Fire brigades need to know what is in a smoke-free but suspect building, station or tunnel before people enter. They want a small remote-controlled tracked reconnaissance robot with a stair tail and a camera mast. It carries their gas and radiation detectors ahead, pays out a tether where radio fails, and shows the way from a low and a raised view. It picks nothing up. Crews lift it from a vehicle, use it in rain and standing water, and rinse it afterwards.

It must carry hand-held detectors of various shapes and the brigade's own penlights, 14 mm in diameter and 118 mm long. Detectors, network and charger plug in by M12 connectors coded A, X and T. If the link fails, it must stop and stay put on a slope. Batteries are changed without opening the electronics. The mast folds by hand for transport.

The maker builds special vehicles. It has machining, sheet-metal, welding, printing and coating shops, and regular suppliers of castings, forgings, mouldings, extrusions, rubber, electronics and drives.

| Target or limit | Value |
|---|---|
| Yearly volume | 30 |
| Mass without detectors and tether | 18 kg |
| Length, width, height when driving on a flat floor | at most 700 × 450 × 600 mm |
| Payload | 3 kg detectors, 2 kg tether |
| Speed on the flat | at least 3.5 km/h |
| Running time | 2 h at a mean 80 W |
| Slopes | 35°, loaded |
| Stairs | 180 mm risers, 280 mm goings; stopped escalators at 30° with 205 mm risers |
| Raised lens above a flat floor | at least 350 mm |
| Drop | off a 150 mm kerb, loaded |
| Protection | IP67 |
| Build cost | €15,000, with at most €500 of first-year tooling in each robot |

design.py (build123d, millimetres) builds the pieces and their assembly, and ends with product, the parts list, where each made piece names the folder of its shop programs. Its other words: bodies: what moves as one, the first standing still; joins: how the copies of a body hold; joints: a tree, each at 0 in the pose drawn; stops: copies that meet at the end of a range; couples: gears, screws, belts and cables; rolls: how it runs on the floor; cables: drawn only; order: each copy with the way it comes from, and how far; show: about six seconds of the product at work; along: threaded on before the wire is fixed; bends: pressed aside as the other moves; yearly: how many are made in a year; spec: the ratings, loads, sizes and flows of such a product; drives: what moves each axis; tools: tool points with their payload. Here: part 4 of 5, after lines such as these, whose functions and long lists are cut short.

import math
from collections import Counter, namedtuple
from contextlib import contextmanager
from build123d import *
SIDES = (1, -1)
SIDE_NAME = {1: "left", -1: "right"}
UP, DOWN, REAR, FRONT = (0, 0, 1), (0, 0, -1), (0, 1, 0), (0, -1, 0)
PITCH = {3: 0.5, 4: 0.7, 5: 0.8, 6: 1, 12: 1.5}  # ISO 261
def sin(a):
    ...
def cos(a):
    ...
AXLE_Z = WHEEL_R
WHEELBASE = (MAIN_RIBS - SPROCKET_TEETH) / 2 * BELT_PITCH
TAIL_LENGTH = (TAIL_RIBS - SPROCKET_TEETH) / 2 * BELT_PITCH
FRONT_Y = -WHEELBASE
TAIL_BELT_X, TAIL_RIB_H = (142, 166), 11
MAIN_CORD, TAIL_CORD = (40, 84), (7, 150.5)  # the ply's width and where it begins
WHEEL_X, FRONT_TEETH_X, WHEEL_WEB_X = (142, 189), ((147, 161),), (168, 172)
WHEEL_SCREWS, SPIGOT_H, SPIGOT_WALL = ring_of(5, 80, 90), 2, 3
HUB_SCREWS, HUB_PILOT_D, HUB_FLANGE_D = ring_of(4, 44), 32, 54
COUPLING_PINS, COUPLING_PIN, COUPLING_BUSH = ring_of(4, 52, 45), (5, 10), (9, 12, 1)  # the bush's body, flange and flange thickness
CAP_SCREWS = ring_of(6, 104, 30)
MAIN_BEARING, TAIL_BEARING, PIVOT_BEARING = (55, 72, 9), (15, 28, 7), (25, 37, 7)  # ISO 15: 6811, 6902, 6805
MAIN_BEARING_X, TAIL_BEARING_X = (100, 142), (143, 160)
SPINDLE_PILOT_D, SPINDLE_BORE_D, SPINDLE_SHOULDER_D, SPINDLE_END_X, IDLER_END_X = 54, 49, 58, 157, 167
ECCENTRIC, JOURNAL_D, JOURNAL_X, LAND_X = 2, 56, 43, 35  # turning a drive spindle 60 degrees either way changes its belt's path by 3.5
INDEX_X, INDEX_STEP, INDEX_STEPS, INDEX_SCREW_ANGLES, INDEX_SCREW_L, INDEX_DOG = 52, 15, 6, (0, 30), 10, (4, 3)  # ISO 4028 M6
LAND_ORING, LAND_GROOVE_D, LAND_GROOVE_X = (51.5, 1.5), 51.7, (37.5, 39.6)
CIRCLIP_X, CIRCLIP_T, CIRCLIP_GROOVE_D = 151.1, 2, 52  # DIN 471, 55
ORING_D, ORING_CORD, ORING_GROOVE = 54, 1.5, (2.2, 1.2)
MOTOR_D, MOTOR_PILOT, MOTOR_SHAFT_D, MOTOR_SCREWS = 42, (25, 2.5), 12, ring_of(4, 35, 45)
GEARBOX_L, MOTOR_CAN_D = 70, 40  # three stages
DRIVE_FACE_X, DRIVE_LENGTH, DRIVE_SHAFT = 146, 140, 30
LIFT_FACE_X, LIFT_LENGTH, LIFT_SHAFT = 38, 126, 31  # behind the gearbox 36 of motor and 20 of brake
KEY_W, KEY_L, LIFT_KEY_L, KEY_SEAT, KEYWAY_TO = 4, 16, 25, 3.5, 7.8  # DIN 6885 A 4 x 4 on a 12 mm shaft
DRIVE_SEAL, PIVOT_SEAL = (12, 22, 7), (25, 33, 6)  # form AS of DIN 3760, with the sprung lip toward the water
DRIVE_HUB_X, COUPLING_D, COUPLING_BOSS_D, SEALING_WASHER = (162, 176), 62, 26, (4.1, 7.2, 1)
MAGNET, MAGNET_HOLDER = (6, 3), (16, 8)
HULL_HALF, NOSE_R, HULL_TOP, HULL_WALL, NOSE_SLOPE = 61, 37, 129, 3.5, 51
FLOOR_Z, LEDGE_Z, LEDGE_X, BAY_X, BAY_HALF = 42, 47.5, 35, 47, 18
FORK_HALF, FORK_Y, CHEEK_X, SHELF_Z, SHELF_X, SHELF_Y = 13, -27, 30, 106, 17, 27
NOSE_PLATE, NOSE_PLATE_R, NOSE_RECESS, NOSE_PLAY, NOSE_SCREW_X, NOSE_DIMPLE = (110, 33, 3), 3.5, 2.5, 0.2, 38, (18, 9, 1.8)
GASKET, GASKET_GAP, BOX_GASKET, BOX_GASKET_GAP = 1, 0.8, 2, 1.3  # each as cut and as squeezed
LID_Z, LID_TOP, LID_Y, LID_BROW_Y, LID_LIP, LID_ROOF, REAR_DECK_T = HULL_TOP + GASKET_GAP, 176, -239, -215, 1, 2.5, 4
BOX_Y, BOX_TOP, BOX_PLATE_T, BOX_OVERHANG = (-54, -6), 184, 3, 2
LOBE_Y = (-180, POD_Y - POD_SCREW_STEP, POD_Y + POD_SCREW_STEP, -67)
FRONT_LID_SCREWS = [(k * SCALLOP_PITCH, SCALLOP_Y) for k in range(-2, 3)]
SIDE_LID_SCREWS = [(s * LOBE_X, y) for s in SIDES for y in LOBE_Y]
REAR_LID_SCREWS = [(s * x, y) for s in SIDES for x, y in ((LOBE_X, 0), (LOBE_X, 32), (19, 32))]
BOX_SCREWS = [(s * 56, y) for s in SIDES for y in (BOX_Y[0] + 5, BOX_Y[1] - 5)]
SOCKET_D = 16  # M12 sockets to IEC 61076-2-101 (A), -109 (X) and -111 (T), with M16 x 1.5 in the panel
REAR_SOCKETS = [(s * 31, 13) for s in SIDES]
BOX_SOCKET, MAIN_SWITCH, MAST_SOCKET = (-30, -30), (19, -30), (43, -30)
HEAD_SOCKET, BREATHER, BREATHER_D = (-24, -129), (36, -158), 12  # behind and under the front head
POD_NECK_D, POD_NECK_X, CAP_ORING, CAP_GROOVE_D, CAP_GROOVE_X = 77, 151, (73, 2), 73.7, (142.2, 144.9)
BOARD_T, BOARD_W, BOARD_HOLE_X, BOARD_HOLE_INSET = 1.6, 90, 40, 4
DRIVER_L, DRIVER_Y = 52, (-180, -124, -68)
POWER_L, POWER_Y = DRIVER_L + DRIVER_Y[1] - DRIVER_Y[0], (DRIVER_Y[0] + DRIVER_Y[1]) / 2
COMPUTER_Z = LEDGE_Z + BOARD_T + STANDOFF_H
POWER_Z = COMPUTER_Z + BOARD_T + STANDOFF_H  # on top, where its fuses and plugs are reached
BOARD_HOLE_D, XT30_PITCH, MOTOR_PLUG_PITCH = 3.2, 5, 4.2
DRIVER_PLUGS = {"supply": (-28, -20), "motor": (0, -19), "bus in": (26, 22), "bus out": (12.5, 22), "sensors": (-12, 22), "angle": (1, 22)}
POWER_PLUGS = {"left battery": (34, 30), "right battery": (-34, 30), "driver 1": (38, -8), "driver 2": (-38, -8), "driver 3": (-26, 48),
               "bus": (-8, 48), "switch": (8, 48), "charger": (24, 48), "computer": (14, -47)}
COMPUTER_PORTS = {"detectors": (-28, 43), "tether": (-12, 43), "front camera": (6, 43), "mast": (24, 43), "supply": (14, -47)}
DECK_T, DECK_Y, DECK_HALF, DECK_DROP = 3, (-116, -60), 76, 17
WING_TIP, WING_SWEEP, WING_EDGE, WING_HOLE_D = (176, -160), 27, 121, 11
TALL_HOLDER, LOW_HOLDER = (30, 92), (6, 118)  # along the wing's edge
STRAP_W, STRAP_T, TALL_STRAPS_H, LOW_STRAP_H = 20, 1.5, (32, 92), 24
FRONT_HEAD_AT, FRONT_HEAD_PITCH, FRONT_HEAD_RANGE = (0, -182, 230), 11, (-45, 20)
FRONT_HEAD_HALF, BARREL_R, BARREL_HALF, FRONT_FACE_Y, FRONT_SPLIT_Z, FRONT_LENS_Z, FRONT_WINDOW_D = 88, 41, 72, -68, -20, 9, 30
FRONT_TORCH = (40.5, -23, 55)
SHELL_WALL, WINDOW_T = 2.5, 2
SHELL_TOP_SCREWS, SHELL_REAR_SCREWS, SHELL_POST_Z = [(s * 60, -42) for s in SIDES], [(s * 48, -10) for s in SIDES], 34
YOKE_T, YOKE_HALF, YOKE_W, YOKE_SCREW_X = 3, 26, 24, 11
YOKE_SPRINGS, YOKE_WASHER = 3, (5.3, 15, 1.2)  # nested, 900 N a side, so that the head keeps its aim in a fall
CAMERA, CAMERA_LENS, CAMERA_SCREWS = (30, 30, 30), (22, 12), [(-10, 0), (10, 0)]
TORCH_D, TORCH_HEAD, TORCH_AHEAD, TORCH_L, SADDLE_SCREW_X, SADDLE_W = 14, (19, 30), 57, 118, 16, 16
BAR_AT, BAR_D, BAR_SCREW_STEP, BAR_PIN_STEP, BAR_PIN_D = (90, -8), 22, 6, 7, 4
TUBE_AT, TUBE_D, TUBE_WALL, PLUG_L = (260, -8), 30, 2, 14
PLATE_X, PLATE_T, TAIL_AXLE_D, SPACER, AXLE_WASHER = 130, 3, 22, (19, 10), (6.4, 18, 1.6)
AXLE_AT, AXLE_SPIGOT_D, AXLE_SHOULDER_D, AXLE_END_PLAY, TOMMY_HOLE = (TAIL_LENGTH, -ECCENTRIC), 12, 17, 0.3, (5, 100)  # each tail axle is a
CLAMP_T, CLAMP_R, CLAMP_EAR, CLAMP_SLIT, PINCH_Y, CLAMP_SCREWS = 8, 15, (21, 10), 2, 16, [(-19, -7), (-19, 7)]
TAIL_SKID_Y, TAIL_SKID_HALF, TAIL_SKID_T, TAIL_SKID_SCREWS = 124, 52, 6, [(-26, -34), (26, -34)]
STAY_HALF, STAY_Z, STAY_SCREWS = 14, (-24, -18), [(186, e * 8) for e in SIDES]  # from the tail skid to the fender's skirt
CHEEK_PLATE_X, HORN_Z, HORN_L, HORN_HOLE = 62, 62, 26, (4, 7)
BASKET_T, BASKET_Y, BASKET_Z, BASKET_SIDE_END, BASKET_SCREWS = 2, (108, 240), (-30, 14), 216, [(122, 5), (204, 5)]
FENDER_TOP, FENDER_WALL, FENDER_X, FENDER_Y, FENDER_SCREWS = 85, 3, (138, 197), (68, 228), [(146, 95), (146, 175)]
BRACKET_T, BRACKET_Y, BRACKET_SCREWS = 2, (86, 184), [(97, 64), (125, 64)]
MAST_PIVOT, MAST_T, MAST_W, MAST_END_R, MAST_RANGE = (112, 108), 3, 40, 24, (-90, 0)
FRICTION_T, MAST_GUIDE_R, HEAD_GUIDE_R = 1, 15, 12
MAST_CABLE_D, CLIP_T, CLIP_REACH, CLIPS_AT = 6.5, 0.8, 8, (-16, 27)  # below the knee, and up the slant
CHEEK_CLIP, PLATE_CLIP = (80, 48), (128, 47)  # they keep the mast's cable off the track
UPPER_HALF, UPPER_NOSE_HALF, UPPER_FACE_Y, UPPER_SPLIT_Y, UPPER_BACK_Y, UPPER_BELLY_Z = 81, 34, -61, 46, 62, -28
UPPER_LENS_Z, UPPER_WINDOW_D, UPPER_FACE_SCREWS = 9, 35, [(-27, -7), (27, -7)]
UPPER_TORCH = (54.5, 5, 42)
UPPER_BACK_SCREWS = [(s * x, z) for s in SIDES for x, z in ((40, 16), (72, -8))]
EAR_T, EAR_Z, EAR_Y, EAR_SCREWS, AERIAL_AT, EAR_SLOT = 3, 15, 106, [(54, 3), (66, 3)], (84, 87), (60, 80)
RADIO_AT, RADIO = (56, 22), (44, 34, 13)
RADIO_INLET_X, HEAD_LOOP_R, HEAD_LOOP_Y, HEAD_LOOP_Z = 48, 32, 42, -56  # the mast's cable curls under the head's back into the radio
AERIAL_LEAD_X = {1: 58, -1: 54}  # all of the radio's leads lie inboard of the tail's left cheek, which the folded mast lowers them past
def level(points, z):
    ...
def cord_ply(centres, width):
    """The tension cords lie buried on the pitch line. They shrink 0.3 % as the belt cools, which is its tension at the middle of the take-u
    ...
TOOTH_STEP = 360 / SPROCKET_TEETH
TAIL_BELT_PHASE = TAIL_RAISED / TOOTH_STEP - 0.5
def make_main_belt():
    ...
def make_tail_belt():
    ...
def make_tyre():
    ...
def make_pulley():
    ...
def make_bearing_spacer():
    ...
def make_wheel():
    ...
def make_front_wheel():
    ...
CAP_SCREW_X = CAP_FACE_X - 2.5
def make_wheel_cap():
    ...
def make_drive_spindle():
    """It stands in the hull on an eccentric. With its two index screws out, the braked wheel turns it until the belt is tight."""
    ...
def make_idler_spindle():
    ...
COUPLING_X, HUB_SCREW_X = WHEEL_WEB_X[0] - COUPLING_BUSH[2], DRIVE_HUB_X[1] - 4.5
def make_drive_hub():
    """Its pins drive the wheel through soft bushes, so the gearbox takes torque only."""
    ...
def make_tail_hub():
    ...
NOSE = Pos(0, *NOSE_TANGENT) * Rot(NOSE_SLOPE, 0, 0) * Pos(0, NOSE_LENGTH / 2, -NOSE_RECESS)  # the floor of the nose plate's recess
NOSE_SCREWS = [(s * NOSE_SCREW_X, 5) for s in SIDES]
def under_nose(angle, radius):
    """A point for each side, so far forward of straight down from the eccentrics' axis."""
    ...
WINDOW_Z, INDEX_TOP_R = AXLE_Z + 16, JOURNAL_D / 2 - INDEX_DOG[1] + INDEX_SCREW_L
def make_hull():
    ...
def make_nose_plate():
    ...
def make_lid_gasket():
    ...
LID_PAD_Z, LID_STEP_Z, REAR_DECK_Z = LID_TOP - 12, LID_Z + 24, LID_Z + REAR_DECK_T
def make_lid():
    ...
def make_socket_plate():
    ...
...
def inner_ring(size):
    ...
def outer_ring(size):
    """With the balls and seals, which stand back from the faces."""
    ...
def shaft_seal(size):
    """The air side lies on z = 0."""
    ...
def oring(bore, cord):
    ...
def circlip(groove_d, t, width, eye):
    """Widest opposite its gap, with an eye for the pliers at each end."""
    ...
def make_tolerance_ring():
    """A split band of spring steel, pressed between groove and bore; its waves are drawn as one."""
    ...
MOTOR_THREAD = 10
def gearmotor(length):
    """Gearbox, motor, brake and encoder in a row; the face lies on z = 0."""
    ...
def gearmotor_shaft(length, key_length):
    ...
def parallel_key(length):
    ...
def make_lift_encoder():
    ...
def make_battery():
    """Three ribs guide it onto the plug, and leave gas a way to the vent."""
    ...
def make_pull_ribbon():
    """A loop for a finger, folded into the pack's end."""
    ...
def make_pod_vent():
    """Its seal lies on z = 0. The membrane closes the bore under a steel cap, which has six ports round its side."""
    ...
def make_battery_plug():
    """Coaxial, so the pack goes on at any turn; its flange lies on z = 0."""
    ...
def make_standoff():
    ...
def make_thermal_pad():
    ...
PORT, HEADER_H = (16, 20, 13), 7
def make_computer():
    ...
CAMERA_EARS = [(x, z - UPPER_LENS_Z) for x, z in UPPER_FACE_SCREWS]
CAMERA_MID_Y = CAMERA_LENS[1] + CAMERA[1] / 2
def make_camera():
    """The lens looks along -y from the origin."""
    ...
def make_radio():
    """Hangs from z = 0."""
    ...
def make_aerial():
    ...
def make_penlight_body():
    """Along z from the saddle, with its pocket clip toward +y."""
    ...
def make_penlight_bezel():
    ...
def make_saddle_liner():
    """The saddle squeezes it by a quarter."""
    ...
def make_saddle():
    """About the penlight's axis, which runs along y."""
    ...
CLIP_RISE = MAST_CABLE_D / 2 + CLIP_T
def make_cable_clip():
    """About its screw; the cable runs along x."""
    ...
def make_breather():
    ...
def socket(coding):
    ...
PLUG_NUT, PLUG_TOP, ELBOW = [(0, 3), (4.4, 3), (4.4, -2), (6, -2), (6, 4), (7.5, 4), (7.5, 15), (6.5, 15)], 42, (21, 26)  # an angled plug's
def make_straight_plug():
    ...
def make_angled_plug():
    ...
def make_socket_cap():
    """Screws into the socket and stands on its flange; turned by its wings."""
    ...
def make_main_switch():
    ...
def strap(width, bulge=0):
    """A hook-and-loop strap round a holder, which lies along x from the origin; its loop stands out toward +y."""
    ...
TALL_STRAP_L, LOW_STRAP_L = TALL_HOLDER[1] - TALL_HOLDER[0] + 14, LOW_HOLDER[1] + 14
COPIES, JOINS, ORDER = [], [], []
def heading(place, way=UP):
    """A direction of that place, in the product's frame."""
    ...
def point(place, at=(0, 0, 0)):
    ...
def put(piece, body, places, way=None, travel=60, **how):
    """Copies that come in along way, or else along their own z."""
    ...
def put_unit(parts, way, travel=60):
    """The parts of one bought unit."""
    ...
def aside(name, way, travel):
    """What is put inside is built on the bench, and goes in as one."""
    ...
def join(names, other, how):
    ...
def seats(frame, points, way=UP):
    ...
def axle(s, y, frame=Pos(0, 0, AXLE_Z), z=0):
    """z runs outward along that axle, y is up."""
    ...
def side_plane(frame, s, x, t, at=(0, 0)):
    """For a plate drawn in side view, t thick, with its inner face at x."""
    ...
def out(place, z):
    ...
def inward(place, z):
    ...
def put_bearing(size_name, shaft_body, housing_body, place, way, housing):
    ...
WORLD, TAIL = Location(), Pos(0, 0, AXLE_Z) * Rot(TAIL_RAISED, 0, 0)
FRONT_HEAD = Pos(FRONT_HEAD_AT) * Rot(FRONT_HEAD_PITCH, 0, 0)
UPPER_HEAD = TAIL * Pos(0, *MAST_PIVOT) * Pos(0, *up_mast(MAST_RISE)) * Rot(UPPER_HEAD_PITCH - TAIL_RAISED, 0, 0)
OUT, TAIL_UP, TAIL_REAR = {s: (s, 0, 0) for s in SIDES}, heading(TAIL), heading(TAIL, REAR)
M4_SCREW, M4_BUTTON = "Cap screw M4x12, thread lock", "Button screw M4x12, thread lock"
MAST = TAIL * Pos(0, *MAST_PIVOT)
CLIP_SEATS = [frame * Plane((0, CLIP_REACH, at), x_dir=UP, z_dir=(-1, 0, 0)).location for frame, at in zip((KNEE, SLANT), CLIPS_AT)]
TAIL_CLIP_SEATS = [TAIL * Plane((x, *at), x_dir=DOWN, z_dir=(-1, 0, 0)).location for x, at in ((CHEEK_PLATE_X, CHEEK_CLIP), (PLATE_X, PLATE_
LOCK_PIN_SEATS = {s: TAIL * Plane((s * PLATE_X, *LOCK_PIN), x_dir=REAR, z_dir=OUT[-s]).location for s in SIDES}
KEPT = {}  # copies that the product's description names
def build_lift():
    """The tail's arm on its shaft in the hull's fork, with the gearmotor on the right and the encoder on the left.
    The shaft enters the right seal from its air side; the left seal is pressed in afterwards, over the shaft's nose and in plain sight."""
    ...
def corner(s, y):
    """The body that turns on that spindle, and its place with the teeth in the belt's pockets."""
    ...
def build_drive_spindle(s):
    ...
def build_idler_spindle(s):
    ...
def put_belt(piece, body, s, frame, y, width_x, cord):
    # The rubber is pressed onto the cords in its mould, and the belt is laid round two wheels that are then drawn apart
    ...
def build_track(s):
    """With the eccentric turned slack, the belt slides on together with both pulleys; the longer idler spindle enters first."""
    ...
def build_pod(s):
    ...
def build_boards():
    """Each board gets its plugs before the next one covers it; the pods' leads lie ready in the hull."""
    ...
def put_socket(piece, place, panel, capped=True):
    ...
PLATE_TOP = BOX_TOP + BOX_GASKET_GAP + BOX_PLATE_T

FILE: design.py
def build_lid():
    put("Lid gasket", "hull", Pos(0, 0, HULL_TOP))
    with aside("lid", UP, 80):
        put("Lid", "hull", WORLD)
        for piece, at in zip(("Charger socket", "Network socket"), REAR_SOCKETS):
            put_socket(piece, Pos(*at, REAR_DECK_Z), REAR_DECK_T)
        put_socket("Network socket", Pos(*HEAD_SOCKET, LID_TOP), LID_ROOF, capped=False)
        put("Breather", "hull", Pos(*BREATHER, LID_TOP))
        put("Gland nut", "hull", inward(Pos(*BREATHER, LID_TOP), -LID_ROOF))
        put("Socket plate gasket", "hull", Pos(0, 0, BOX_TOP))
        with aside("socket plate", UP, 60):
            put("Socket plate", "hull", Pos(0, 0, BOX_TOP + BOX_GASKET_GAP))
            put_socket("Socket", Pos(*BOX_SOCKET, PLATE_TOP), BOX_PLATE_T)
            for piece, at in (("Network socket", MAST_SOCKET), ("Main switch", MAIN_SWITCH)):
                put_socket(piece, Pos(*at, PLATE_TOP), BOX_PLATE_T, capped=False)
        put("Button screw M3x10, thread lock", "hull", seats(WORLD, level(BOX_SCREWS, PLATE_TOP)))
    put(M4_SCREW, "hull", seats(WORLD, level(FRONT_LID_SCREWS + REAR_LID_SCREWS, REAR_DECK_Z)))
    put("Nose plate", "hull", NOSE)
    put("Black button screw M3x6, thread lock", "hull", seats(NOSE, level(NOSE_SCREWS, NOSE_PLATE[2] - NOSE_DIMPLE[2])))
    deck = put("Detector deck", "hull", Pos(0, 0, LID_TOP))
    put("Hexagon bolt M4x55, thread lock", "hull", [Pos(x, y, LID_TOP) for x, y in SIDE_LID_SCREWS if y == LOBE_Y[0]], travel=70)  # a spanner reaches them under the head
    put("Cap screw M4x55, thread lock", "hull", [Pos(x, y, LID_TOP + DECK_T * (y > DECK_Y[0])) for x, y in SIDE_LID_SCREWS if y != LOBE_Y[0]], travel=70)
    for piece, s, start, height in (("Detector strap", 1, TALL_HOLDER[0] - 7, TALL_STRAPS_H[0]), ("Short strap", 1, TALL_HOLDER[0] - 7, TALL_STRAPS_H[1]),
                                    ("Long strap", -1, LOW_HOLDER[1], LOW_STRAP_H)):
        place = Pos(*on_wing(s, start, DECK_T, 0), WING_Z + DECK_T + height) * Rot(0, 0, s * (90 + WING_SWEEP))
        join(put(piece, "hull", place, in_place="tied"), deck, "tie")  # each strap closes on itself by hook and loop


def put_wheel(piece, body, place, hub=None):
    """The wheel with its tyre, on a pulley or a tail hub."""
    with aside(f"{body} rim", heading(place), 70):
        wheel = put(piece, body, place)
        KEPT["tyre", body] = put("Tyre", body, place)
        join(KEPT["tyre", body], wheel, "glue")
        if hub:
            hub()
            put("Button screw M5x10, thread lock", body, seats(place, level(HUB_SCREWS, WHEEL_WEB_X[1])))
    KEPT["wheel", body] = wheel


def put_wheel_cap(body, place):
    put("Wheel cap", body, place)
    put("Button screw M3x25, thread lock", body, seats(place, level(CAP_SCREWS, CAP_SCREW_X)))


def put_clips(body, places):
    for seat in places:
        put("Cable clip", body, seat, travel=20)
        put("Button screw M3x10, thread lock", body, out(seat, 2 * CLIP_T), travel=20)
        put("Lock nut M3", body, inward(seat, -PLATE_T), travel=20)


def build_tail_frame():
    bar_place = axle(1, BAR_AT[0], TAIL, BAR_AT[1])
    put("Front bar", "tail", bar_place, travel=200)
    put("Cap screw M5x20, thread lock", "tail", seats(TAIL, ARM_HOLES[0].at))
    join(put("Cross pin", "tail", TAIL * Pos(*ARM_HOLES[1].at)), "Tail arm-1", "press")
    with aside("rear tube", TAIL_UP, 60):
        tube = put("Rear tube", "tail", axle(1, TUBE_AT[0], TAIL, TUBE_AT[1]))
        for s in SIDES:
            join(put("Tube plug", "tail", out(axle(s, TUBE_AT[0], TAIL, TUBE_AT[1]), PLATE_X - PLUG_L)), tube, "glue")
    for s in SIDES:
        frame = axle(s, TAIL_LENGTH, TAIL)
        with aside(f"{SIDE_NAME[s]} cheek", OUT[s], 110):
            put(f"{SIDE_NAME[s].title()} cheek", "tail", side_plane(TAIL, s, CHEEK_PLATE_X, PLATE_T))
            KEPT["tail axle", s] = put("Tail axle", "tail", frame)
            put("Axle washer", "tail", inward(frame * Pos(0, -ECCENTRIC), AXLE_X[0]))
            put("Button screw M6x12, thread lock", "tail", inward(frame * Pos(0, -ECCENTRIC), AXLE_X[0] - AXLE_WASHER[2]))
    put("Basket", "tail", TAIL * Pos(0, 0, BASKET_Z[0]), heading(TAIL, DOWN))
    for s in SIDES:
        on = lambda x, points, way=s: seats(TAIL, [(s * x, *p) for p in points], OUT[way])
        put(M4_BUTTON, "tail", on(CHEEK_PLATE_X + PLATE_T, BASKET_SCREWS), travel=30)
        put("Lock nut M4", "tail", on(CHEEK_PLATE_X - BASKET_T, BASKET_SCREWS, -s), travel=20)
        with aside(f"{SIDE_NAME[s]} side plate", OUT[s], 70):
            KEPT["side plate", s] = put("Side plate", "tail", side_plane(TAIL, s, PLATE_X, PLATE_T))
            with aside(f"{SIDE_NAME[s]} fender bracket", OUT[s], 30):
                bracket = put("Fender bracket", "tail", out(axle(s, BRACKET_MID, TAIL), PLATE_X + PLATE_T))
                join(put("Clinch nut M3", "tail", seats(TAIL, [(s * x, y, BRACKET_TOP - BRACKET_T) for x, y in FENDER_SCREWS], DOWN), travel=10), bracket, "press")
            put(M4_BUTTON, "tail", on(PLATE_X + PLATE_T + BRACKET_T, BRACKET_SCREWS))
            put("Lock nut M4", "tail", on(PLATE_X, BRACKET_SCREWS, -s))
            join(put("Axle clamp", "tail", side_plane(TAIL, s, PLATE_X + PLATE_T, CLAMP_T, AXLE_AT), OUT[s], 20), KEPT["tail axle", s], "clamp")
            put("Button screw M4x10, thread lock", "tail", on(PLATE_X, PLATE_CLAMP_SCREWS, -s))
            with aside(f"{SIDE_NAME[s]} tail skid", OUT[s], 30):
                skid = put("Tail skid", "tail", axle(s, TAIL_SKID_Y, TAIL))
                join(put("Insert M4", "tail", on(PLATE_X + PLATE_T, PLATE_SKID_SCREWS, -s)), skid, "press")  # set with heat
            put("Button screw M4x8, thread lock", "tail", on(PLATE_X, PLATE_SKID_SCREWS, -s))
        put("Button screw M5x12, thread lock", "tail", on(PLATE_X + PLATE_T, BAR_SCREWS))
        pins = put("Side plate pin", "tail", [TAIL * Plane((s * (PLATE_X + PLATE_T), *at), x_dir=UP, z_dir=OUT[s]).location for at in BAR_PINS])
        for pinned in ("Front bar-1", KEPT["side plate", s]):
            join(pins, pinned, "press")
        put("Button screw M6x12, thread lock", "tail", on(PLATE_X + PLATE_T, [TUBE_AT]))
    put_clips("tail", TAIL_CLIP_SEATS)


def build_front_wheel(s):
    body, place = corner(s, FRONT_Y)
    put("Key", body, out(place, DRIVE_FACE_X + DRIVE_SHAFT - 1 - KEY_L / 2), path=[[3 * v for v in heading(place, (1, 0, 0))], [40 * s, 0, 0]])
    with aside(f"{body} coupling", OUT[s], 40):
        hub = put("Drive hub", body, place)
        join(put("Coupling pin", body, seats(place, level(COUPLING_PINS, DRIVE_HUB_X[0]))), hub, "press")
        put("Coupling bush", body, seats(place, level(COUPLING_PINS, COUPLING_X)))
    put("Set screw M4x5, thread lock", body, seats(place, [(KEY_SEAT + KEY_W + 5, 0, HUB_SCREW_X)], (1, 0, 0)), travel=12)
    put_wheel("Front wheel", body, place)
    put(M4_SCREW, body, seats(place, level(WHEEL_SCREWS, WHEEL_WEB_X[1])))
    put_wheel_cap(body, place)


def build_tail_track(s):
    """Middle wheel, tail wheel and their belt slide on together, with the axle turned forward. It is then turned back until the belt is tight, and clamped."""
    middle, middle_place = corner(s, 0)
    body, frame = f"{SIDE_NAME[s]} tail wheel", axle(s, TAIL_LENGTH, TAIL)
    turning = frame * Rot(0, 0, -s * TAIL_BELT_PHASE * TOOTH_STEP)

    def hub():
        with aside(f"{body} hub", OUT[-s], 40):
            housing = put("Tail hub", body, turning)
            put_bearing("Tail bearing", "tail", body, out(frame, TAIL_BEARING_X[0]), OUT[-s], housing)
            put("Axle spacer", "tail", out(frame, TAIL_BEARING_X[0] + TAIL_BEARING[2]))
            put_bearing("Tail bearing", "tail", body, out(frame, TAIL_BEARING_X[1]), OUT[s], housing)

    with aside(f"{SIDE_NAME[s]} tail track", OUT[s], 70):
        put_wheel("Wheel", middle, middle_place)
        put_wheel("Wheel", body, turning, hub)
        KEPT["tail belt", s] = put_belt("Tail belt", "tail", s, TAIL, 0, TAIL_BELT_X, TAIL_CORD)
    put(M4_SCREW, middle, seats(middle_place, level(WHEEL_SCREWS, WHEEL_WEB_X[1])))
    put_wheel_cap(middle, middle_place)
    put("Axle washer", "tail", out(frame, TAIL_BEARING_X[1] + TAIL_BEARING[2]))
    put("Button screw M6x12, thread lock", "tail", out(frame, TAIL_BEARING_X[1] + TAIL_BEARING[2] + AXLE_WASHER[2]))
    put_wheel_cap(body, turning)
    put("Cap screw M4x20", "tail", TAIL * Pos(s * (PLATE_X + PLATE_T + CLAMP_T / 2), AXLE_AT[0] + PINCH_Y, AXLE_AT[1] + CLAMP_EAR[1]), travel=80)
    on_stay = lambda z: seats(TAIL, [(s * x, TAIL_SKID_Y + y, z) for x, y in STAY_SCREWS], DOWN)
    on_roof = lambda z: seats(TAIL, [(s * x, y, z) for x, y in FENDER_SCREWS])
    with aside(f"{SIDE_NAME[s]} fender", OUT[s], 80):
        fender = put(f"{SIDE_NAME[s].title()} fender", "tail", TAIL)
        join(put("Insert M4", "tail", on_stay(STAY_Z[1]), travel=15), fender, "press")  # set with heat
    put("Washer M3", "tail", on_roof(FENDER_TOP), travel=15)
    put("Button screw M3x8, thread lock", "tail", on_roof(FENDER_TOP + WASHER_T[3]), travel=15)
    put(M4_BUTTON, "tail", on_stay(STAY_Z[0]), travel=20)


def put_sprung_screw(piece, d, body, place, nested=1):
    """Disc springs under the head keep the friction faces pressed as they wear."""
    for k in range(nested):
        put(f"Disc spring {d}", body, out(place, k * DISC_SPRING[d][2]))
    return put(piece, body, out(place, (nested - 1) * DISC_SPRING[d][2] + sprung_height(d)))


def put_penlights(body, head, torch):
    x, y, z = torch
    for s in SIDES:
        place = head * Plane((s * x, y, z), x_dir=(-1, 0, 0), z_dir=REAR).location
        light, _ = put_unit([("Penlight", body, place), ("Penlight bezel", body, place)], heading(head), 30)
        _, liner = put_unit([(piece, body, head * Pos(s * x, y, z)) for piece in ("Saddle clip", "Saddle liner")], heading(head))
        join(liner, light, "clamp")
        put("Tapping screw", body, seats(head, [(s * x + e * SADDLE_SCREW_X, y, z) for e in SIDES]))


def build_front_head():
    head, body = FRONT_HEAD, "front head"
    put("Angled plug", "hull", Pos(*HEAD_SOCKET, LID_TOP))
    yoke = put("Head yoke", "hull", Pos(*FRONT_HEAD_AT[:2], LID_TOP))
    put("Button screw M4x8, thread lock", "hull", [Pos(s * YOKE_SCREW_X, FRONT_HEAD_AT[1], LID_TOP + YOKE_T) for s in SIDES])
    with aside("front head base", heading(head), 70):
        KEPT["front base"] = put("Front head base", body, head)
        put("Camera", body, head * Pos(0, FRONT_CAMERA[1] - CAMERA_MID_Y, FRONT_LENS_Z))
        put("Button screw M3x8, thread lock", body, seats(head, [(x, FRONT_CAMERA[1], FRONT_CAMERA[2] - 4) for x, y in CAMERA_SCREWS], DOWN))
    for s in SIDES:
        pivot = axle(s, 0, head)
        KEPT["yoke washer"] = put("Friction washer", body, out(pivot, YOKE_HALF), heading(head), 30)
        put("Large washer M5", body, out(pivot, LUG_X[1]), travel=10)
        put_sprung_screw("Button screw M5x25", 5, body, out(pivot, LUG_X[1] + YOKE_WASHER[2]), YOKE_SPRINGS)
        put("Lock nut M5", body, inward(pivot, YOKE_HALF - YOKE_T), travel=13)
    with aside("front head shell", heading(head), 80):
        shell = put("Front head shell", body, head)
        join(put("Front window", body, seats(head, [(0, FRONT_FACE_Y + WINDOW_T, FRONT_LENS_Z)], FRONT)), shell, "glue")
        put_penlights(body, head, FRONT_TORCH)
    put("Tapping screw", body, seats(head, level(SHELL_TOP_SCREWS, SHELL_POST_Z + 3)))
    put("Tapping screw", body, seats(head, [(x, SHELL_TAB_Y + 3, z) for x, z in SHELL_REAR_SCREWS], REAR), travel=30)
    KEPT["yoke"] = yoke


def build_mast():
    head, body = UPPER_HEAD, "upper head"
    for s in SIDES:
        on = lambda x, at, way=s: seats(TAIL, [(s * x, MAST_PIVOT[0], MAST_PIVOT[1] + at)], OUT[way])[0]
        KEPT["mast disc", s] = put("Mast friction disc", "mast", side_plane(TAIL, s, MAST_X - FRICTION_T, FRICTION_T, MAST_PIVOT), OUT[s], 20)
        KEPT["mast", s] = put(f"{SIDE_NAME[s].title()} mast plate", "mast", side_plane(TAIL, s, MAST_X, MAST_T, MAST_PIVOT), TAIL_UP)
        put_sprung_screw("Cap screw M6x16", 6, "mast", on(MAST_X + MAST_T, 0))
        put("Lock nut M6", "mast", on(PLATE_X, 0, -s), travel=30)
        KEPT["mast guide"] = put_sprung_screw("Cap screw M5x16", 5, "mast", on(MAST_X + MAST_T, -MAST_GUIDE_R))
        put("Washer M5", "mast", on(PLATE_X, -MAST_GUIDE_R, -s), travel=30)
        put("Lock nut M5", "mast", on(PLATE_X - WASHER_T[5], -MAST_GUIDE_R, -s), travel=30)
        _, KEPT["catch", s] = put_unit([(piece, f"{SIDE_NAME[s]} lock pin", LOCK_PIN_SEATS[s]) for piece in ("Mast lock pin", "Lock pin catch")], OUT[-s], 20)
    put("Straight plug", "hull", Pos(*MAST_SOCKET, PLATE_TOP))
    put_clips("mast", CLIP_SEATS)
    with aside("upper head", heading(head), 100):
        shell = put("Upper head shell", body, head)
        join(put("Upper window", body, seats(head, [(0, UPPER_FACE_Y + WINDOW_T, UPPER_LENS_Z)], FRONT)), shell, "glue")
        put("Camera", body, head * Pos(0, UPPER_FACE_IN + 1, UPPER_LENS_Z), path=[[v * k for v in heading(head, way)] for way, k in ((REAR, 30), (DOWN, 4), (REAR, 90))])
        put("Button screw M3x25, thread lock", body, seats(head, [(x, UPPER_FACE_Y, z) for x, z in UPPER_FACE_SCREWS], FRONT))
        put("Radio", body, head * Pos(*RADIO_AT, UPPER_BELLY_Z), heading(head, DOWN))
        put("Tapping screw", body, seats(head, level(RADIO_SCREWS, UPPER_BELLY_Z - 2), DOWN))
        put("Upper head back", body, head, heading(head, REAR))
        put("Tapping screw", body, seats(head, [(x, BACK_SCREW_Y, z) for x, z in UPPER_BACK_SCREWS], REAR))
        for s in SIDES:
            put(f"{SIDE_NAME[s].title()} aerial ear", body, head * Pos(0, 0, EAR_Z), heading(head, REAR))
            put("Tapping screw", body, seats(head, [(s * x, UPPER_BACK_Y + EAR_T, z) for x, z in EAR_SCREWS], REAR))
            put("Aerial", body, head * Pos(s * AERIAL_AT[0], AERIAL_AT[1], EAR_Z + EAR_T))
            put("Lock nut M4", body, inward(head * Pos(s * AERIAL_AT[0], AERIAL_AT[1]), EAR_Z))
            for piece, points in (("Insert M5", [(0, 0)]), ("Insert M4", HEAD_GUIDES)):
                join(put(piece, body, seats(head, [(s * UPPER_HALF, *p) for p in points], OUT[s])), shell, "press")  # set with heat
            KEPT["head disc"] = put("Head friction disc", body, side_plane(head, s, UPPER_HALF, FRICTION_T), OUT[s])
        put_penlights(body, head, UPPER_TORCH)
    for s in SIDES:
        on = lambda points: seats(head, [(s * (UPPER_HALF + FRICTION_T + MAST_T), *p) for p in points], OUT[s])
        put_sprung_screw("Cap screw M5x12, thread lock", 5, body, on([(0, 0)])[0])
        KEPT["head guide"] = put(M4_SCREW, body, on(HEAD_GUIDES))[0]  # stops only: left just free, and held by their thread lock


def build():
    put("Hull", "hull", WORLD)
    build_lift()
    for s in SIDES:
        build_drive_spindle(s)
        build_idler_spindle(s)
    build_tail_frame()
    for s in SIDES:
        build_track(s)
        build_pod(s)
        build_front_wheel(s)
        build_tail_track(s)
    for a in INDEX_SCREW_ANGLES:
        put("Index screw M6x10, thread lock", "hull", seats(WORLD, under_nose(a, INDEX_TOP_R), (0, -sin(a), -cos(a))), travel=15)
    build_boards()
    build_lid()
    build_front_head()
    build_mast()


build()


def copies(piece, shape):
    return [copy.place * shape for copy in COPIES if copy.piece == piece]


# Cables
# A lead is drawn as one jacket with its cores inside, and ends at the mouth of its plug's socket

def run(body, d, corners, frame=WORLD):
    """A stretch of cable through corners, each bent to 3.3 diameters' radius."""
    corners = [(frame * Pos(*p)).position for p in corners]
    ways = [(b - a).normalized() for a, b in zip(corners, corners[1:])]
    stations = [(corners[0], ways[0])]
    for corner, before, after in zip(corners[1:], ways, ways[1:]):
        setback = 3.3 * d * math.tan(math.radians(before.get_angle(after) / 2))
        stations += [(corner - before * setback, before), (corner + after * setback, after)]
    stations.append((corners[-1], ways[-1]))
    kept = [stations[0], *(b for a, b in zip(stations, stations[1:]) if (b[0] - a[0]).dot(b[1]) > 0.5)]
    return [[body, [round(v, 2) for v in at], [round(v, 4) for v in way]] for at, way in kept]


def cable(d, *runs, colour="black"):
    return {"d": d, "finish": f"{colour} rubber", "through": [station for stretch in runs for station in stretch]}


def lead(d, *corners, colour="black"):
    return cable(d, run("hull", d, corners), colour=colour)


def wires(colours, apart, *corners, last=None):
    """Power wires of 1 mm2 side by side; last is how they lie at a plug that is turned."""
    aparts = [apart] * (len(corners) - 2) + [last or apart] * 2
    return [lead(2.2, *[Vector(p) + Vector(step) * (k - (len(colours) - 1) / 2) for p, step in zip(corners, aparts)], colour=colour) for k, colour in enumerate(colours)]


def on_driver(number, plug, height):
    x, y = DRIVER_PLUGS[plug]
    return Vector(x, DRIVER_Y[number - 1] + y, LEDGE_Z + BOARD_T + height)


def on_power(plug, height):
    x, y = POWER_PLUGS[plug]
    return Vector(x, POWER_Y + y, POWER_Z + BOARD_T + height)


def on_computer(port, height, back=0):
    x, y = COMPUTER_PORTS[port]
    return Vector(x, POWER_Y + y + back, COMPUTER_Z + BOARD_T + height)


def up_from(on, *plug, top, lane):
    """From a plug's mouth straight up to the lane that its cable runs in."""
    return on(*plug, top), on(*plug, lane)


def down_to(on, *plug, top, lane):
    return on(*plug, lane), on(*plug, top)


def into_port(port, straight):
    return on_computer(port, PORT[2] / 2, PORT[1] / 2 + straight), on_computer(port, PORT[2] / 2, PORT[1] / 2)


def round_edge(start, end, y):
    """From one plug up, round a board's edge at y, and down to a plug beneath."""
    return *start, (start[1].X, y, start[1].Z), (end[0].X, y, end[0].Z), *end


def service_loop(x, low=HULL_TOP + 11, high=HULL_TOP + 31):
    """A hairpin under the roof, so that the lid lifts 150 before its leads are unplugged."""
    return (x, LOOP_Y, high), (x, LOOP_Y, low)


LOOP_Y, DRIVE_LOOP_Z = -200, 100
POLES, PHASES = ("black", "red"), ("brown", "grey", "white")  # green and yellow are kept for earth, IEC 60204-1
POWER_PLUG, SIGNAL_PLUG, HEADER = {"top": 10, "lane": 18}, {"top": 4, "lane": 15}, {"top": HEADER_H, "lane": 19}
SOCKET_Z, SHELF_LANE_Z = REAR_DECK_Z - 15, SHELF_Z + 3
ALONG_X, ALONG_Y = (XT30_PITCH, 0, 0), (0, -XT30_PITCH, 0)


def power_wiring():
    cables = []
    for s, number, lane in zip(SIDES, (1, 2), (27, 24)):
        x = s * (BOARD_W / 2 + 2.6)
        plug = down_to(on_power, f"{SIDE_NAME[s]} battery", **POWER_PLUG)
        cables += wires(POLES, ALONG_Y, (s * POD_START_X, plug[0].Y, AXLE_Z), (x, plug[0].Y, AXLE_Z), (x, plug[0].Y, plug[0].Z), *plug)
        start, end = up_from(on_power, f"driver {number}", **POWER_PLUG), down_to(on_driver, number, "supply", top=10, lane=lane)
        cables += wires(POLES, ALONG_Y, *start, *[(s * 53, start[1].Y, z) for z in (start[1].Z, end[0].Z)], *end, last=ALONG_X)
    start, end = up_from(on_power, "driver 3", **POWER_PLUG), down_to(on_driver, 3, "supply", top=10, lane=24)
    cables += wires(POLES, ALONG_X, *start, *[(-46, -86, z) for z in (start[1].Z, end[0].Z)], *end)
    cables.append(lead(3, *up_from(on_power, "bus", **SIGNAL_PLUG), *down_to(on_driver, 3, "bus out", top=4, lane=POWER_Z - LEDGE_Z + 12), colour="grey"))
    for number in (3, 2):
        cables.append(lead(3, *up_from(on_driver, number, "bus in", **SIGNAL_PLUG), *down_to(on_driver, number - 1, "bus out", **SIGNAL_PLUG), colour="grey"))
    cables.append(lead(3.2, *round_edge(up_from(on_power, "computer", **HEADER), down_to(on_computer, "supply", top=HEADER_H, lane=26), POWER_Y - POWER_L / 2 - 15), colour="grey"))
    switch, charger = (down_to(on_power, plug, top=top, lane=HULL_TOP + 11 - POWER_Z - BOARD_T) for plug, top in (("switch", 6), ("charger", 11)))
    cables.append(lead(3, (*MAIN_SWITCH, PLATE_TOP - 26), (*MAIN_SWITCH, 152), *service_loop(10), *switch))
    x, y = REAR_SOCKETS[0]
    cables.append(lead(3, (x, y, SOCKET_Z), (x, y, SHELF_LANE_Z), (x, -40, SHELF_LANE_Z), (35, -70, SHELF_LANE_Z), (35, -70, 160), *service_loop(30), *charger))
    return cables


def drive_leads(s, number):
    """A drive's gearmotor turns up to 90 degrees with its eccentric, which draws in 40 of each lead; so they stand as loops in front of the boards, with 55 or more to give."""
    motor, sensors = down_to(on_driver, number, "motor", top=12, lane=20), down_to(on_driver, number, "sensors", top=4, lane=24)
    loop = lambda up, down, y, z0, top, z1: [(s * up, y, z0), (s * up, y, top), (s * down, y, top), (s * down, y, z1)]
    cables, z = [], motor[0].Z
    for k, colour in enumerate(PHASES, -1):
        nest, pole = -s * k * 2.6, Vector(k * MOTOR_PLUG_PITCH, 0, 0)
        up, down = 30.5 + nest, 10.5 - nest
        past_first_plug = [(s * down, -190, z), pole + (0, -168, z)] * (number > 1)
        cables.append(lead(2.2, (s * up, FRONT_Y + 18, z), *loop(up, down, FRONT_Y + 26.5, z, DRIVE_LOOP_Z + nest, z), *past_first_plug, *(p + pole for p in motor), colour=colour))
    past_first_plug = [(-20, y, sensors[0].Z) for y in (-180, -134)] * (number > 1)
    return [*cables, lead(3.5, (s * 26, FRONT_Y + 15.5, z - 5), *loop(26, 2.5, FRONT_Y + 31, z - 5, DRIVE_LOOP_Z, sensors[0].Z), *past_first_plug, *sensors, colour="grey")]


def motor_wiring():
    cables = drive_leads(1, 1) + drive_leads(-1, 2)
    beside_gearbox, tail_end = AXLE_Z + (MOTOR_D + SPINDLE_BORE_D) / 4, 8 - LIFT_FACE_X - LIFT_LENGTH
    motor, sensors = down_to(on_driver, 3, "motor", top=12, lane=23), down_to(on_driver, 3, "sensors", top=4, lane=40)
    for y, x, z, end, colour in ((-2, -43, 120, [(-4, -64, 104), (0, -64, motor[0].Z), *motor], "black"), (2, -39, 124, [(sensors[0].X - 8, sensors[0].Y - 14, 108), *sensors], "grey")):
        cables.append(lead(3, (tail_end, y, AXLE_Z + MOTOR_CAN_D / 2 - 1), (tail_end + 14, y, beside_gearbox), (x, y, beside_gearbox), (x, y, z), (x + 3, -42, z), *end, colour=colour))
    angle = down_to(on_driver, 3, "angle", top=4, lane=40)
    cables.append(lead(3.5, (43, 0, AXLE_Z + MOTOR_D / 2), (43, 0, 116), (40, -44, 116), (angle[0].X, angle[0].Y - 10, 104), *angle, colour="grey"))
    return cables


def down_to_port(port, z, straight=20):
    """From the lid's height down behind the boards, and forward into a port of the computer."""
    bend, mouth = into_port(port, straight)
    return (bend.X, bend.Y, z), bend, mouth


def in_clip(body, seat):
    return [body, point(seat, (0, -CLIP_REACH, CLIP_RISE)), heading(seat, (1, 0, 0))]


RADIO_INLET = (RADIO_INLET_X, RADIO_AT[1] + RADIO[1] / 2, UPPER_BELLY_Z - RADIO[2] / 2)


def head_loop():
    """The mast's cable from its last clip to the radio, 255 long: it bends on four diameters or more over the head's whole pitch and the mast's fold."""
    def station(at, way):
        return ["upper head", point(UPPER_HEAD, at), heading(UPPER_HEAD, way)]

    def on_loop(angle, z, rise=0):
        at = (RADIO_INLET_X - HEAD_LOOP_R * (1 - cos(angle)), HEAD_LOOP_Y + HEAD_LOOP_R * sin(angle), z)
        return station(at, (sin(angle) * cos(rise), -cos(angle) * cos(rise), sin(rise)))

    level_z = RADIO_INLET[2]
    return [on_loop(225, HEAD_LOOP_Z), on_loop(180, HEAD_LOOP_Z), on_loop(90, (HEAD_LOOP_Z + level_z) / 2, 20), on_loop(0, level_z), station(RADIO_INLET, FRONT)]

def network_wiring():
    x, y = REAR_SOCKETS[1]
    elbow = Vector(*HEAD_SOCKET, LID_TOP) + (0, ELBOW[1], ELBOW[0])
    cables = [lead(3, (x, y, SOCKET_Z), (x, y, SHELF_LANE_Z), (x, -40, SHELF_LANE_Z), (-44, -62, SHELF_LANE_Z), (-44, -62, 160), *service_loop(-44),
                   (-44, -100, 140), *down_to_port("tether", 140), colour="blue"),
              lead(3, (*BOX_SOCKET, PLATE_TOP - 15), (*BOX_SOCKET, 160), *service_loop(-37), *down_to_port("detectors", 140, 26), colour="grey"),
              lead(4, (*HEAD_SOCKET, LID_TOP - 15), (*HEAD_SOCKET, 147), (HEAD_SOCKET[0], LOOP_Y, 147), (4, LOOP_Y, 147), *down_to_port("front camera", 147), colour="blue"),
              lead(4, (*MAST_SOCKET, PLATE_TOP - 15), (*MAST_SOCKET, 150), (45, LOOP_Y, 150), (17, LOOP_Y, 150), *down_to_port("mast", 150), colour="blue"),
              cable(4, run("hull", 4, [elbow, elbow + (0, 14, 0), elbow + (14, 14, 53), (0, -114, elbow.Z + 52)]),
                    run("front head", 4, [(0, 44, 6), (0, FRONT_CAMERA[1] + CAMERA[1] / 2, 6)], FRONT_HEAD))]
    d, radio_z = MAST_CABLE_D, RADIO_INLET[2]
    (x0, y0, z0), (x1, y1, z1) = [(x - CLIP_RISE, y + CLIP_REACH, z) for x, (y, z) in ((CHEEK_PLATE_X, CHEEK_CLIP), (PLATE_X, PLATE_CLIP))]
    # From its plug to the clip on the cheek the mast's cable stands as an arch 340 long, inboard of the track; at the tail's lower stop it needs 300.
    # From there on it is clipped to the tail, a bow behind the pivot lets the mast fold, and a loop behind the last clip lets the head pitch.
    cables.append(cable(d, run("hull", d, [(*MAST_SOCKET, PLATE_TOP + PLUG_TOP), (*MAST_SOCKET, PLATE_TOP + PLUG_TOP + 15)]),
                        [["hull", [48, 8, 282], [0.1, 0.99, 0]]], [["tail", point(TAIL, (66, 182, 114)), heading(TAIL, (0, 0, -1))]],
                        [["tail", point(TAIL, (62, 130, 86)), heading(TAIL, FRONT)]],
                        run("tail", d, [(x0, y0, z0 + 12), (x0, y0, 21.5), (x0, y1, 21.5), (x1, y1, 21.5), (x1, y1, z1 + 8)], TAIL),
                        run("mast", d, [(MAST_X - 14, 30, -4), (MAST_X - 12, 22, 30), (MAST_X - 6, -4, 70), (MAST_X - 5, -7, 92)], MAST), [in_clip("mast", seat) for seat in CLIP_SEATS],
                        head_loop()))
    cables.append(cable(3.5, run("upper head", 3.5, [(*RADIO_LEAD, UPPER_BELLY_Z - 2), (*RADIO_LEAD, UPPER_LENS_Z), (0, RADIO_LEAD[1], UPPER_LENS_Z),
                                                     (0, UPPER_FACE_IN + 1 + CAMERA_LENS[1] + CAMERA[1], UPPER_LENS_Z)], UPPER_HEAD)))
    for s, bow in ((1, [(44, 74, -16), (44, 80, 24)]), (-1, [(26, 72, -18), (14, 75, 12), (-2, 78, 29), (-22, 81, 36), (-42, 84, 34)])):
        x, rear = AERIAL_LEAD_X[s], RADIO_AT[1] + RADIO[1] / 2
        cables.append(cable(2, run("upper head", 2, [(x, rear, radio_z), (x, rear + 18, radio_z), *bow, (s * (AERIAL_AT[0] - 22), AERIAL_AT[1], EAR_Z + EAR_T + 3),
                                                     (s * (AERIAL_AT[0] - 9), AERIAL_AT[1], EAR_Z + EAR_T + 3)], UPPER_HEAD)))
    return cables


def lanyards():
    """Steel cords that keep the mast's lock pins with the robot."""
    # Each has a swaged loop in the pin's eye and a ring under a basket screw, which aren't drawn
    y, z = BASKET_SCREWS[1]
    eye = lambda s: (s * (PLATE_X - LOCK_PIN_EYE[1]), *LOCK_PIN)
    return [cable(1.5, run(f"{SIDE_NAME[s]} lock pin", 1.5, [eye(s), Vector(eye(s)) + (0, 4, 0)], TAIL),
                  run("tail", 1.5, [(s * 96, y - 36, 84), (s * 84, y - 6, 44), (s * 80, y, z), (s * (CHEEK_PLATE_X + PLATE_T + 2), y, z)], TAIL)) for s in SIDES]


CABLES = power_wiring() + motor_wiring() + network_wiring() + lanyards()

if __name__ == "__main__":
    assembly = Compound(children=[
        *copies("Hull", make_hull()),  # Hull
        *copies("Lid", make_lid()),  # Lid
        *copies("Lid gasket", make_lid_gasket()),  # Lid gasket
        *copies("Socket plate", make_socket_plate()),  # Socket plate
        *copies("Socket plate gasket", make_socket_gasket()),  # Socket plate gasket
        *copies("Nose plate", make_nose_plate()),  # Nose plate
        *copies("Drive spindle", make_drive_spindle()),  # Drive spindle
        *copies("Idler spindle", make_idler_spindle()),  # Idler spindle
        *copies("Pulley", make_pulley()),  # Pulley
        *copies("Wheel", make_wheel()),  # Wheel
        *copies("Tyre", make_tyre()),  # Tyre
        *copies("Wheel cap", make_wheel_cap()),  # Wheel cap
        *copies("Drive hub", make_drive_hub()),  # Drive hub
        *copies("Tail hub", make_tail_hub()),  # Tail hub
        *copies("Main belt", make_main_belt()),  # Main belt
        *copies("Tail belt", make_tail_belt()),  # Tail belt
        *copies("Battery pod", make_pod()),  # Battery pod
        *copies("Battery cap", make_pod_cap()),  # Battery cap
        *copies("Battery pad", make_battery_pad()),  # Battery pad
        *copies("Track cover", make_track_cover()),  # Track cover
        *copies("Skid", make_skid()),  # Skid
        *copies("Motor driver board", make_driver_board()),  # Motor driver board
        *copies("Power board", make_power_board()),  # Power board
        *copies("Pivot shaft", make_pivot_shaft()),  # Pivot shaft
        *copies("Lift mount", make_lift_mount()),  # Lift mount
        *copies("Tail arm", make_tail_arm()),  # Tail arm
        *copies("Front bar", make_front_bar()),  # Front bar
        *copies("Rear tube", make_rear_tube()),  # Rear tube
        *copies("Tube plug", make_tube_plug()),  # Tube plug
        *copies("Tail axle", make_tail_axle()),  # Tail axle
        *copies("Axle spacer", make_axle_spacer()),  # Axle spacer
        *copies("Side plate", make_side_plate()),  # Side plate
        *copies("Left cheek", make_left_cheek()),  # Left cheek
        *copies("Right cheek", make_right_cheek()),  # Right cheek
        *copies("Basket", make_basket()),  # Basket
        *copies("Fender bracket", make_fender_bracket()),  # Fender bracket
        *copies("Left fender", make_left_fender()),  # Left fender
        *copies("Right fender", make_right_fender()),  # Right fender
        *copies("Left mast plate", make_left_mast()),  # Left mast plate
        *copies("Right mast plate", make_right_mast()),  # Right mast plate
        *copies("Mast friction disc", make_mast_disc()),  # Mast friction disc
        *copies("Head friction disc", make_head_disc()),  # Head friction disc
        *copies("Detector deck", make_deck()),  # Detector deck
        *copies("Head yoke", make_yoke()),  # Head yoke
        *copies("Front head shell", make_front_shell()),  # Front head shell
        *copies("Front head base", make_front_base()),  # Front head base
        *copies("Front window", make_front_window()),  # Front window
        *copies("Upper head shell", make_upper_shell()),  # Upper head shell
        *copies("Upper head back", make_upper_back()),  # Upper head back
        *copies("Upper window", make_upper_window()),  # Upper window
        *copies("Left aerial ear", make_left_ear()),  # Left aerial ear
        *copies("Right aerial ear", make_right_ear()),  # Right aerial ear
        *copies("Bearing spacer", make_bearing_spacer()),  # Bearing spacer
        *copies("Clutch sleeve", make_clutch_sleeve()),  # Clutch sleeve
        *copies("Magnet holder", make_magnet_holder()),  # Magnet holder
        *copies("Axle clamp", make_axle_clamp()),  # Axle clamp
        *copies("Tail skid", make_tail_skid()),  # Tail skid
        *copies("Front wheel", make_front_wheel()),  # Front wheel
        *copies("Thrust ring", make_thrust_ring()),  # Thrust ring
        *copies("Drive gearmotor", gearmotor(DRIVE_LENGTH)),  # Drive gearmotor
        *copies("Drive gearmotor shaft", gearmotor_shaft(DRIVE_SHAFT, KEY_L)),  # Drive gearmotor shaft
        *copies("Lift gearmotor", gearmotor(LIFT_LENGTH)),  # Lift gearmotor
        *copies("Lift gearmotor shaft", gearmotor_shaft(LIFT_SHAFT, LIFT_KEY_L)),  # Lift gearmotor shaft
        *copies("Lift encoder", make_lift_encoder()),  # Lift encoder
        *copies("Encoder magnet", sleeve(0, MAGNET[0], 0, MAGNET[1])),  # Encoder magnet
        *copies("Main belt cord", cord_ply(WHEELBASE, MAIN_CORD[0])),  # Main belt cord
        *copies("Tail belt cord", cord_ply(TAIL_LENGTH, TAIL_CORD[0])),  # Tail belt cord
        *copies("Key", parallel_key(KEY_L)),  # Key
        *copies("Lift key", parallel_key(LIFT_KEY_L)),  # Lift key
        *copies("Cross pin", make_spring_pin_pin()),  # Cross pin
        *copies("Side plate pin", make_plate_pin_pin()),  # Side plate pin
        *copies("Disc spring 5", disc_spring(5)),  # Disc spring 5
        *copies("Disc spring 6", disc_spring(6)),  # Disc spring 6
        *copies("Washer M3", sleeve(3.2, 7, 0, WASHER_T[3])),  # Washer M3
        *copies("Washer M5", sleeve(5.3, 10, 0, WASHER_T[5])),  # Washer M5
        *copies("Main bearing inner ring", inner_ring(MAIN_BEARING)),  # Main bearing inner ring
        *copies("Main bearing outer ring", outer_ring(MAIN_BEARING)),  # Main bearing outer ring
        *copies("Tail bearing inner ring", inner_ring(TAIL_BEARING)),  # Tail bearing inner ring
        *copies("Tail bearing outer ring", outer_ring(TAIL_BEARING)),  # Tail bearing outer ring
        *copies("Pivot bearing inner ring", inner_ring(PIVOT_BEARING)),  # Pivot bearing inner ring
        *copies("Pivot bearing outer ring", outer_ring(PIVOT_BEARING)),  # Pivot bearing outer ring
        *copies("Drive seal", shaft_seal(DRIVE_SEAL)),  # Drive seal
        *copies("Pivot seal", shaft_seal(PIVOT_SEAL)),  # Pivot seal
        *copies("O-ring", oring(ORING_D, ORING_CORD)),  # O-ring
        *copies("Eccentric O-ring", oring(*LAND_ORING)),  # Eccentric O-ring
        *copies("Cap O-ring", oring(*CAP_ORING)),  # Cap O-ring
        *copies("Circlip", circlip(CIRCLIP_GROOVE_D, CIRCLIP_T, 5, 3.2)),  # Circlip
        *copies("Tolerance ring", make_tolerance_ring()),  # Tolerance ring
        *copies("Coupling pin", make_dowel()),  # Coupling pin
        *copies("Coupling bush", make_coupling_bush()),  # Coupling bush
        *copies("Mast lock pin", make_lock_pin()),  # Mast lock pin
        *copies("Lock pin catch", make_lock_pin_catch()),  # Lock pin catch
        *copies("Friction washer", sleeve(5.3, YOKE_W, 0, FRICTION_T)),  # Friction washer
        *copies("Large washer M5", sleeve(*YOKE_WASHER[:2], 0, YOKE_WASHER[2])),  # Large washer M5
        *copies("Sealing washer", sleeve(SEALING_WASHER[0], SEALING_WASHER[1], 0, SEALING_WASHER[2])),  # Sealing washer
        *copies("Axle washer", sleeve(AXLE_WASHER[0], AXLE_WASHER[1], 0, AXLE_WASHER[2])),  # Axle washer
        *copies("Battery", make_battery()),  # Battery
        *copies("Battery ribbon", make_pull_ribbon()),  # Battery ribbon
        *copies("Pod vent", make_pod_vent()),  # Pod vent
        *copies("Battery plug", make_battery_plug()),  # Battery plug
        *copies("Thermal pad", make_thermal_pad()),  # Thermal pad
        *copies("Standoff", make_standoff()),  # Standoff
        *copies("Computer", make_computer()),  # Computer
        *copies("Camera", make_camera()),  # Camera
        *copies("Radio", make_radio()),  # Radio
        *copies("Aerial", make_aerial()),  # Aerial
        *copies("Penlight", make_penlight_body()),  # Penlight
        *copies("Penlight bezel", make_penlight_bezel()),  # Penlight bezel
        *copies("Saddle clip", make_saddle()),  # Saddle clip
        *copies("Saddle liner", make_saddle_liner()),  # Saddle liner
        *copies("Cable clip", make_cable_clip()),  # Cable clip
        *copies("Breather", make_breather()),  # Breather
        *copies("Gland nut", panel_nut(12, 15)),  # Gland nut
        *copies("Socket", socket("A")),  # Socket
        *copies("Network socket", socket("X")),  # Network socket
        *copies("Charger socket", socket("T")),  # Charger socket
        *copies("Straight plug", make_straight_plug()),  # Straight plug
        *copies("Angled plug", make_angled_plug()),  # Angled plug
        *copies("Socket nut", panel_nut(SOCKET_D, 19)),  # Socket nut
        *copies("Socket cap", make_socket_cap()),  # Socket cap
        *copies("Main switch", make_main_switch()),  # Main switch
        *copies("Detector strap", strap(TALL_STRAP_L, 34)),  # Detector strap
        *copies("Short strap", strap(TALL_STRAP_L)),  # Short strap
        *copies("Long strap", strap(LOW_STRAP_L)),  # Long strap
        *copies("Tapping screw", make_tapping_screw()),  # Tapping screw
        *copies("Clinch nut M3", make_clinch_nut()),  # Clinch nut M3
        *copies("Insert M4", sleeve(4, 5, -6, 0)),  # Insert M4
        *copies("Insert M5", sleeve(5, 6, -7, 0)),  # Insert M5
        *copies("Lock nut M3", lock_nut(3)),  # Lock nut M3
        *copies("Lock nut M4", lock_nut(4)),  # Lock nut M4
        *copies("Lock nut M5", lock_nut(5)),  # Lock nut M5
        *copies("Lock nut M6", lock_nut(6)),  # Lock nut M6
        *copies("Black button screw M3x6, thread lock", button_screw(3, 6)),  # Black button screw M3x6, thread lock
        *copies("Button screw M3x10, thread lock", button_screw(3, 10)),  # Button screw M3x10, thread lock
        *copies("Button screw M3x25, thread lock", button_screw(3, 25)),  # Button screw M3x25, thread lock
        *copies("Button screw M3x6, thread lock", button_screw(3, 6)),  # Button screw M3x6, thread lock
        *copies("Button screw M3x8, thread lock", button_screw(3, 8)),  # Button screw M3x8, thread lock
        *copies("Button screw M4x10, thread lock", button_screw(4, 10)),  # Button screw M4x10, thread lock
        *copies("Button screw M4x12, thread lock", button_screw(4, 12)),  # Button screw M4x12, thread lock
        *copies("Button screw M4x12 10.9, thread lock", button_screw(4, 12)),  # Button screw M4x12 10.9, thread lock
        *copies("Button screw M4x16", button_screw(4, 16)),  # Button screw M4x16
        *copies("Button screw M4x20, thread lock", button_screw(4, 20)),  # Button screw M4x20, thread lock
        *copies("Button screw M4x8, thread lock", button_screw(4, 8)),  # Button screw M4x8, thread lock
        *copies("Button screw M5x10, thread lock", button_screw(5, 10)),  # Button screw M5x10, thread lock
        *copies("Button screw M5x12, thread lock", button_screw(5, 12)),  # Button screw M5x12, thread lock
        *copies("Button screw M5x25", button_screw(5, 25)),  # Button screw M5x25
        *copies("Button screw M6x12, thread lock", button_screw(6, 12)),  # Button screw M6x12, thread lock
        *copies("Cap screw M3x16, thread lock", cap_screw(3, 16)),  # Cap screw M3x16, thread lock
        *copies("Cap screw M4x12, thread lock", cap_screw(4, 12)),  # Cap screw M4x12, thread lock
        *copies("Cap screw M4x20", cap_screw(4, 20)),  # Cap screw M4x20
        *copies("Cap screw M4x55, thread lock", cap_screw(4, 55)),  # Cap screw M4x55, thread lock
        *copies("Hexagon bolt M4x55, thread lock", make_hexagon_bolt()),  # Hexagon bolt M4x55, thread lock
        *copies("Cap screw M5x12, thread lock", cap_screw(5, 12)),  # Cap screw M5x12, thread lock
        *copies("Cap screw M5x16", cap_screw(5, 16)),  # Cap screw M5x16
        *copies("Cap screw M5x20, thread lock", cap_screw(5, 20)),  # Cap screw M5x20, thread lock
        *copies("Cap screw M6x16", cap_screw(6, 16)),  # Cap screw M6x16
        *copies("Set screw M4x5, thread lock", set_screw(4, 5)),  # Set screw M4x5, thread lock
        *copies("Index screw M6x10, thread lock", set_screw(6, INDEX_SCREW_L, INDEX_DOG)),  # Index screw M6x10, thread lock
    ])

ALLOY, SHEET_ALLOY, STAINLESS = "aluminium 6061-T6", "aluminium 5052-H32", "stainless steel 303"
ORANGE, BLACK, RUBBER = "#ff9a0a paint", "#26272a anodised aluminium", "#2e2e30 rubber"
DRIVE_MOTOR = "brushless planetary gear motor 42 mm, 24 V 120 W, 43:1, 140 rpm, 6 N m, with spring brake 0.4 N m, Hall sensors and encoder"
LIFT_MOTOR = "brushless planetary gear motor 42 mm, 24 V 70 W, 156:1 heavy-duty reducer, 30 rpm, 15 N m, 45 N m momentary, with spring brake 0.4 N m and Hall sensors"
BEARING_6811 = "deep groove ball bearing 6811-2RS, 55 x 72 x 9"
PACK = "lithium-ion battery pack 7S1P 21700 power cells, 25.2 V 4 Ah, 101 Wh, 15 A lasting, 30 A peak, with protection board, thermistor, pull ribbon and coaxial socket"
DETENT_PIN = "detent pin 5 x 8 with spring catch and lanyard, stainless, 12 kN double shear"
PENLIGHT, SADDLE = "waterproof penlight with its own cells", "rubber-lined saddle clip for 14 mm, two holes"


def made(folder, material, finish):
    return {"folder": folder, "material": material, "finish": finish}


def thread(male, d, start, end, pitch=None):
    ends = [list(p) if isinstance(p, tuple) else [0, 0, p] for p in (start, end)]
    return {"male": male, "d": d, "pitch": pitch or PITCH[d], "from": ends[0], "to": ends[1]}


def unit(name, material, finish, grams, threads=(), **more):
    return {"bought": name, "material": material, "finish": finish, "grams": grams, **({"threads": threads} if threads else {}), **more}


MOTOR_THREADS = [thread(False, 4, (x, y, 0), (x, y, -MOTOR_THREAD)) for x, y in MOTOR_SCREWS]
SOCKET_THREADS, PLUG_THREADS = [thread(True, SOCKET_D, 0, -15, 1.5), thread(False, 12, 4, -5, 1)], [thread(True, 12, 4, -2, 1)]
CAMERA_THREADS = [*[thread(False, 3, (x, CAMERA_LENS[1], z), (x, CAMERA_LENS[1] + 4, z)) for x, z in CAMERA_EARS],
                  *[thread(False, 3, (x, CAMERA_MID_Y, -CAMERA[2] / 2), (x, CAMERA_MID_Y, 6 - CAMERA[2] / 2)) for x, y in CAMERA_SCREWS]]
PIECES = {
    "Hull": made("hull", ALLOY, ORANGE),
    "Lid": made("lid", ALLOY, ORANGE),
    "Lid gasket": made("lid_gasket", "rubber NBR", RUBBER),
    "Socket plate": made("socket_plate", SHEET_ALLOY, ORANGE),
    "Socket plate gasket": made("socket_gasket", "foam", "black foam"),
    "Nose plate": made("nose_plate", SHEET_ALLOY, "#55575a anodised aluminium"),
    "Drive spindle": made("drive_spindle", ALLOY, ORANGE),
    "Idler spindle": made("idler_spindle", ALLOY, ORANGE),
    "Pulley": made("pulley", ALLOY, BLACK),
    "Wheel": made("wheel", ALLOY, BLACK),
    "Tyre": made("tyre", "rubber NR", RUBBER),
    "Wheel cap": made("wheel_cap", "PA12", "#2a2a2c plastic"),
    "Drive hub": made("drive_hub", STAINLESS, "stainless steel"),
    "Tail hub": made("tail_hub", ALLOY, BLACK),
    "Main belt": made("main_belt", "rubber NR", RUBBER),
    "Tail belt": made("tail_belt", "rubber NR", RUBBER),
    "Battery pod": made("pod", ALLOY, ORANGE),
    "Battery cap": made("pod_cap", ALLOY, ORANGE),
    "Battery pad": made("battery_pad", "foam", "black foam"),
    "Track cover": made("track_cover", SHEET_ALLOY, ORANGE),
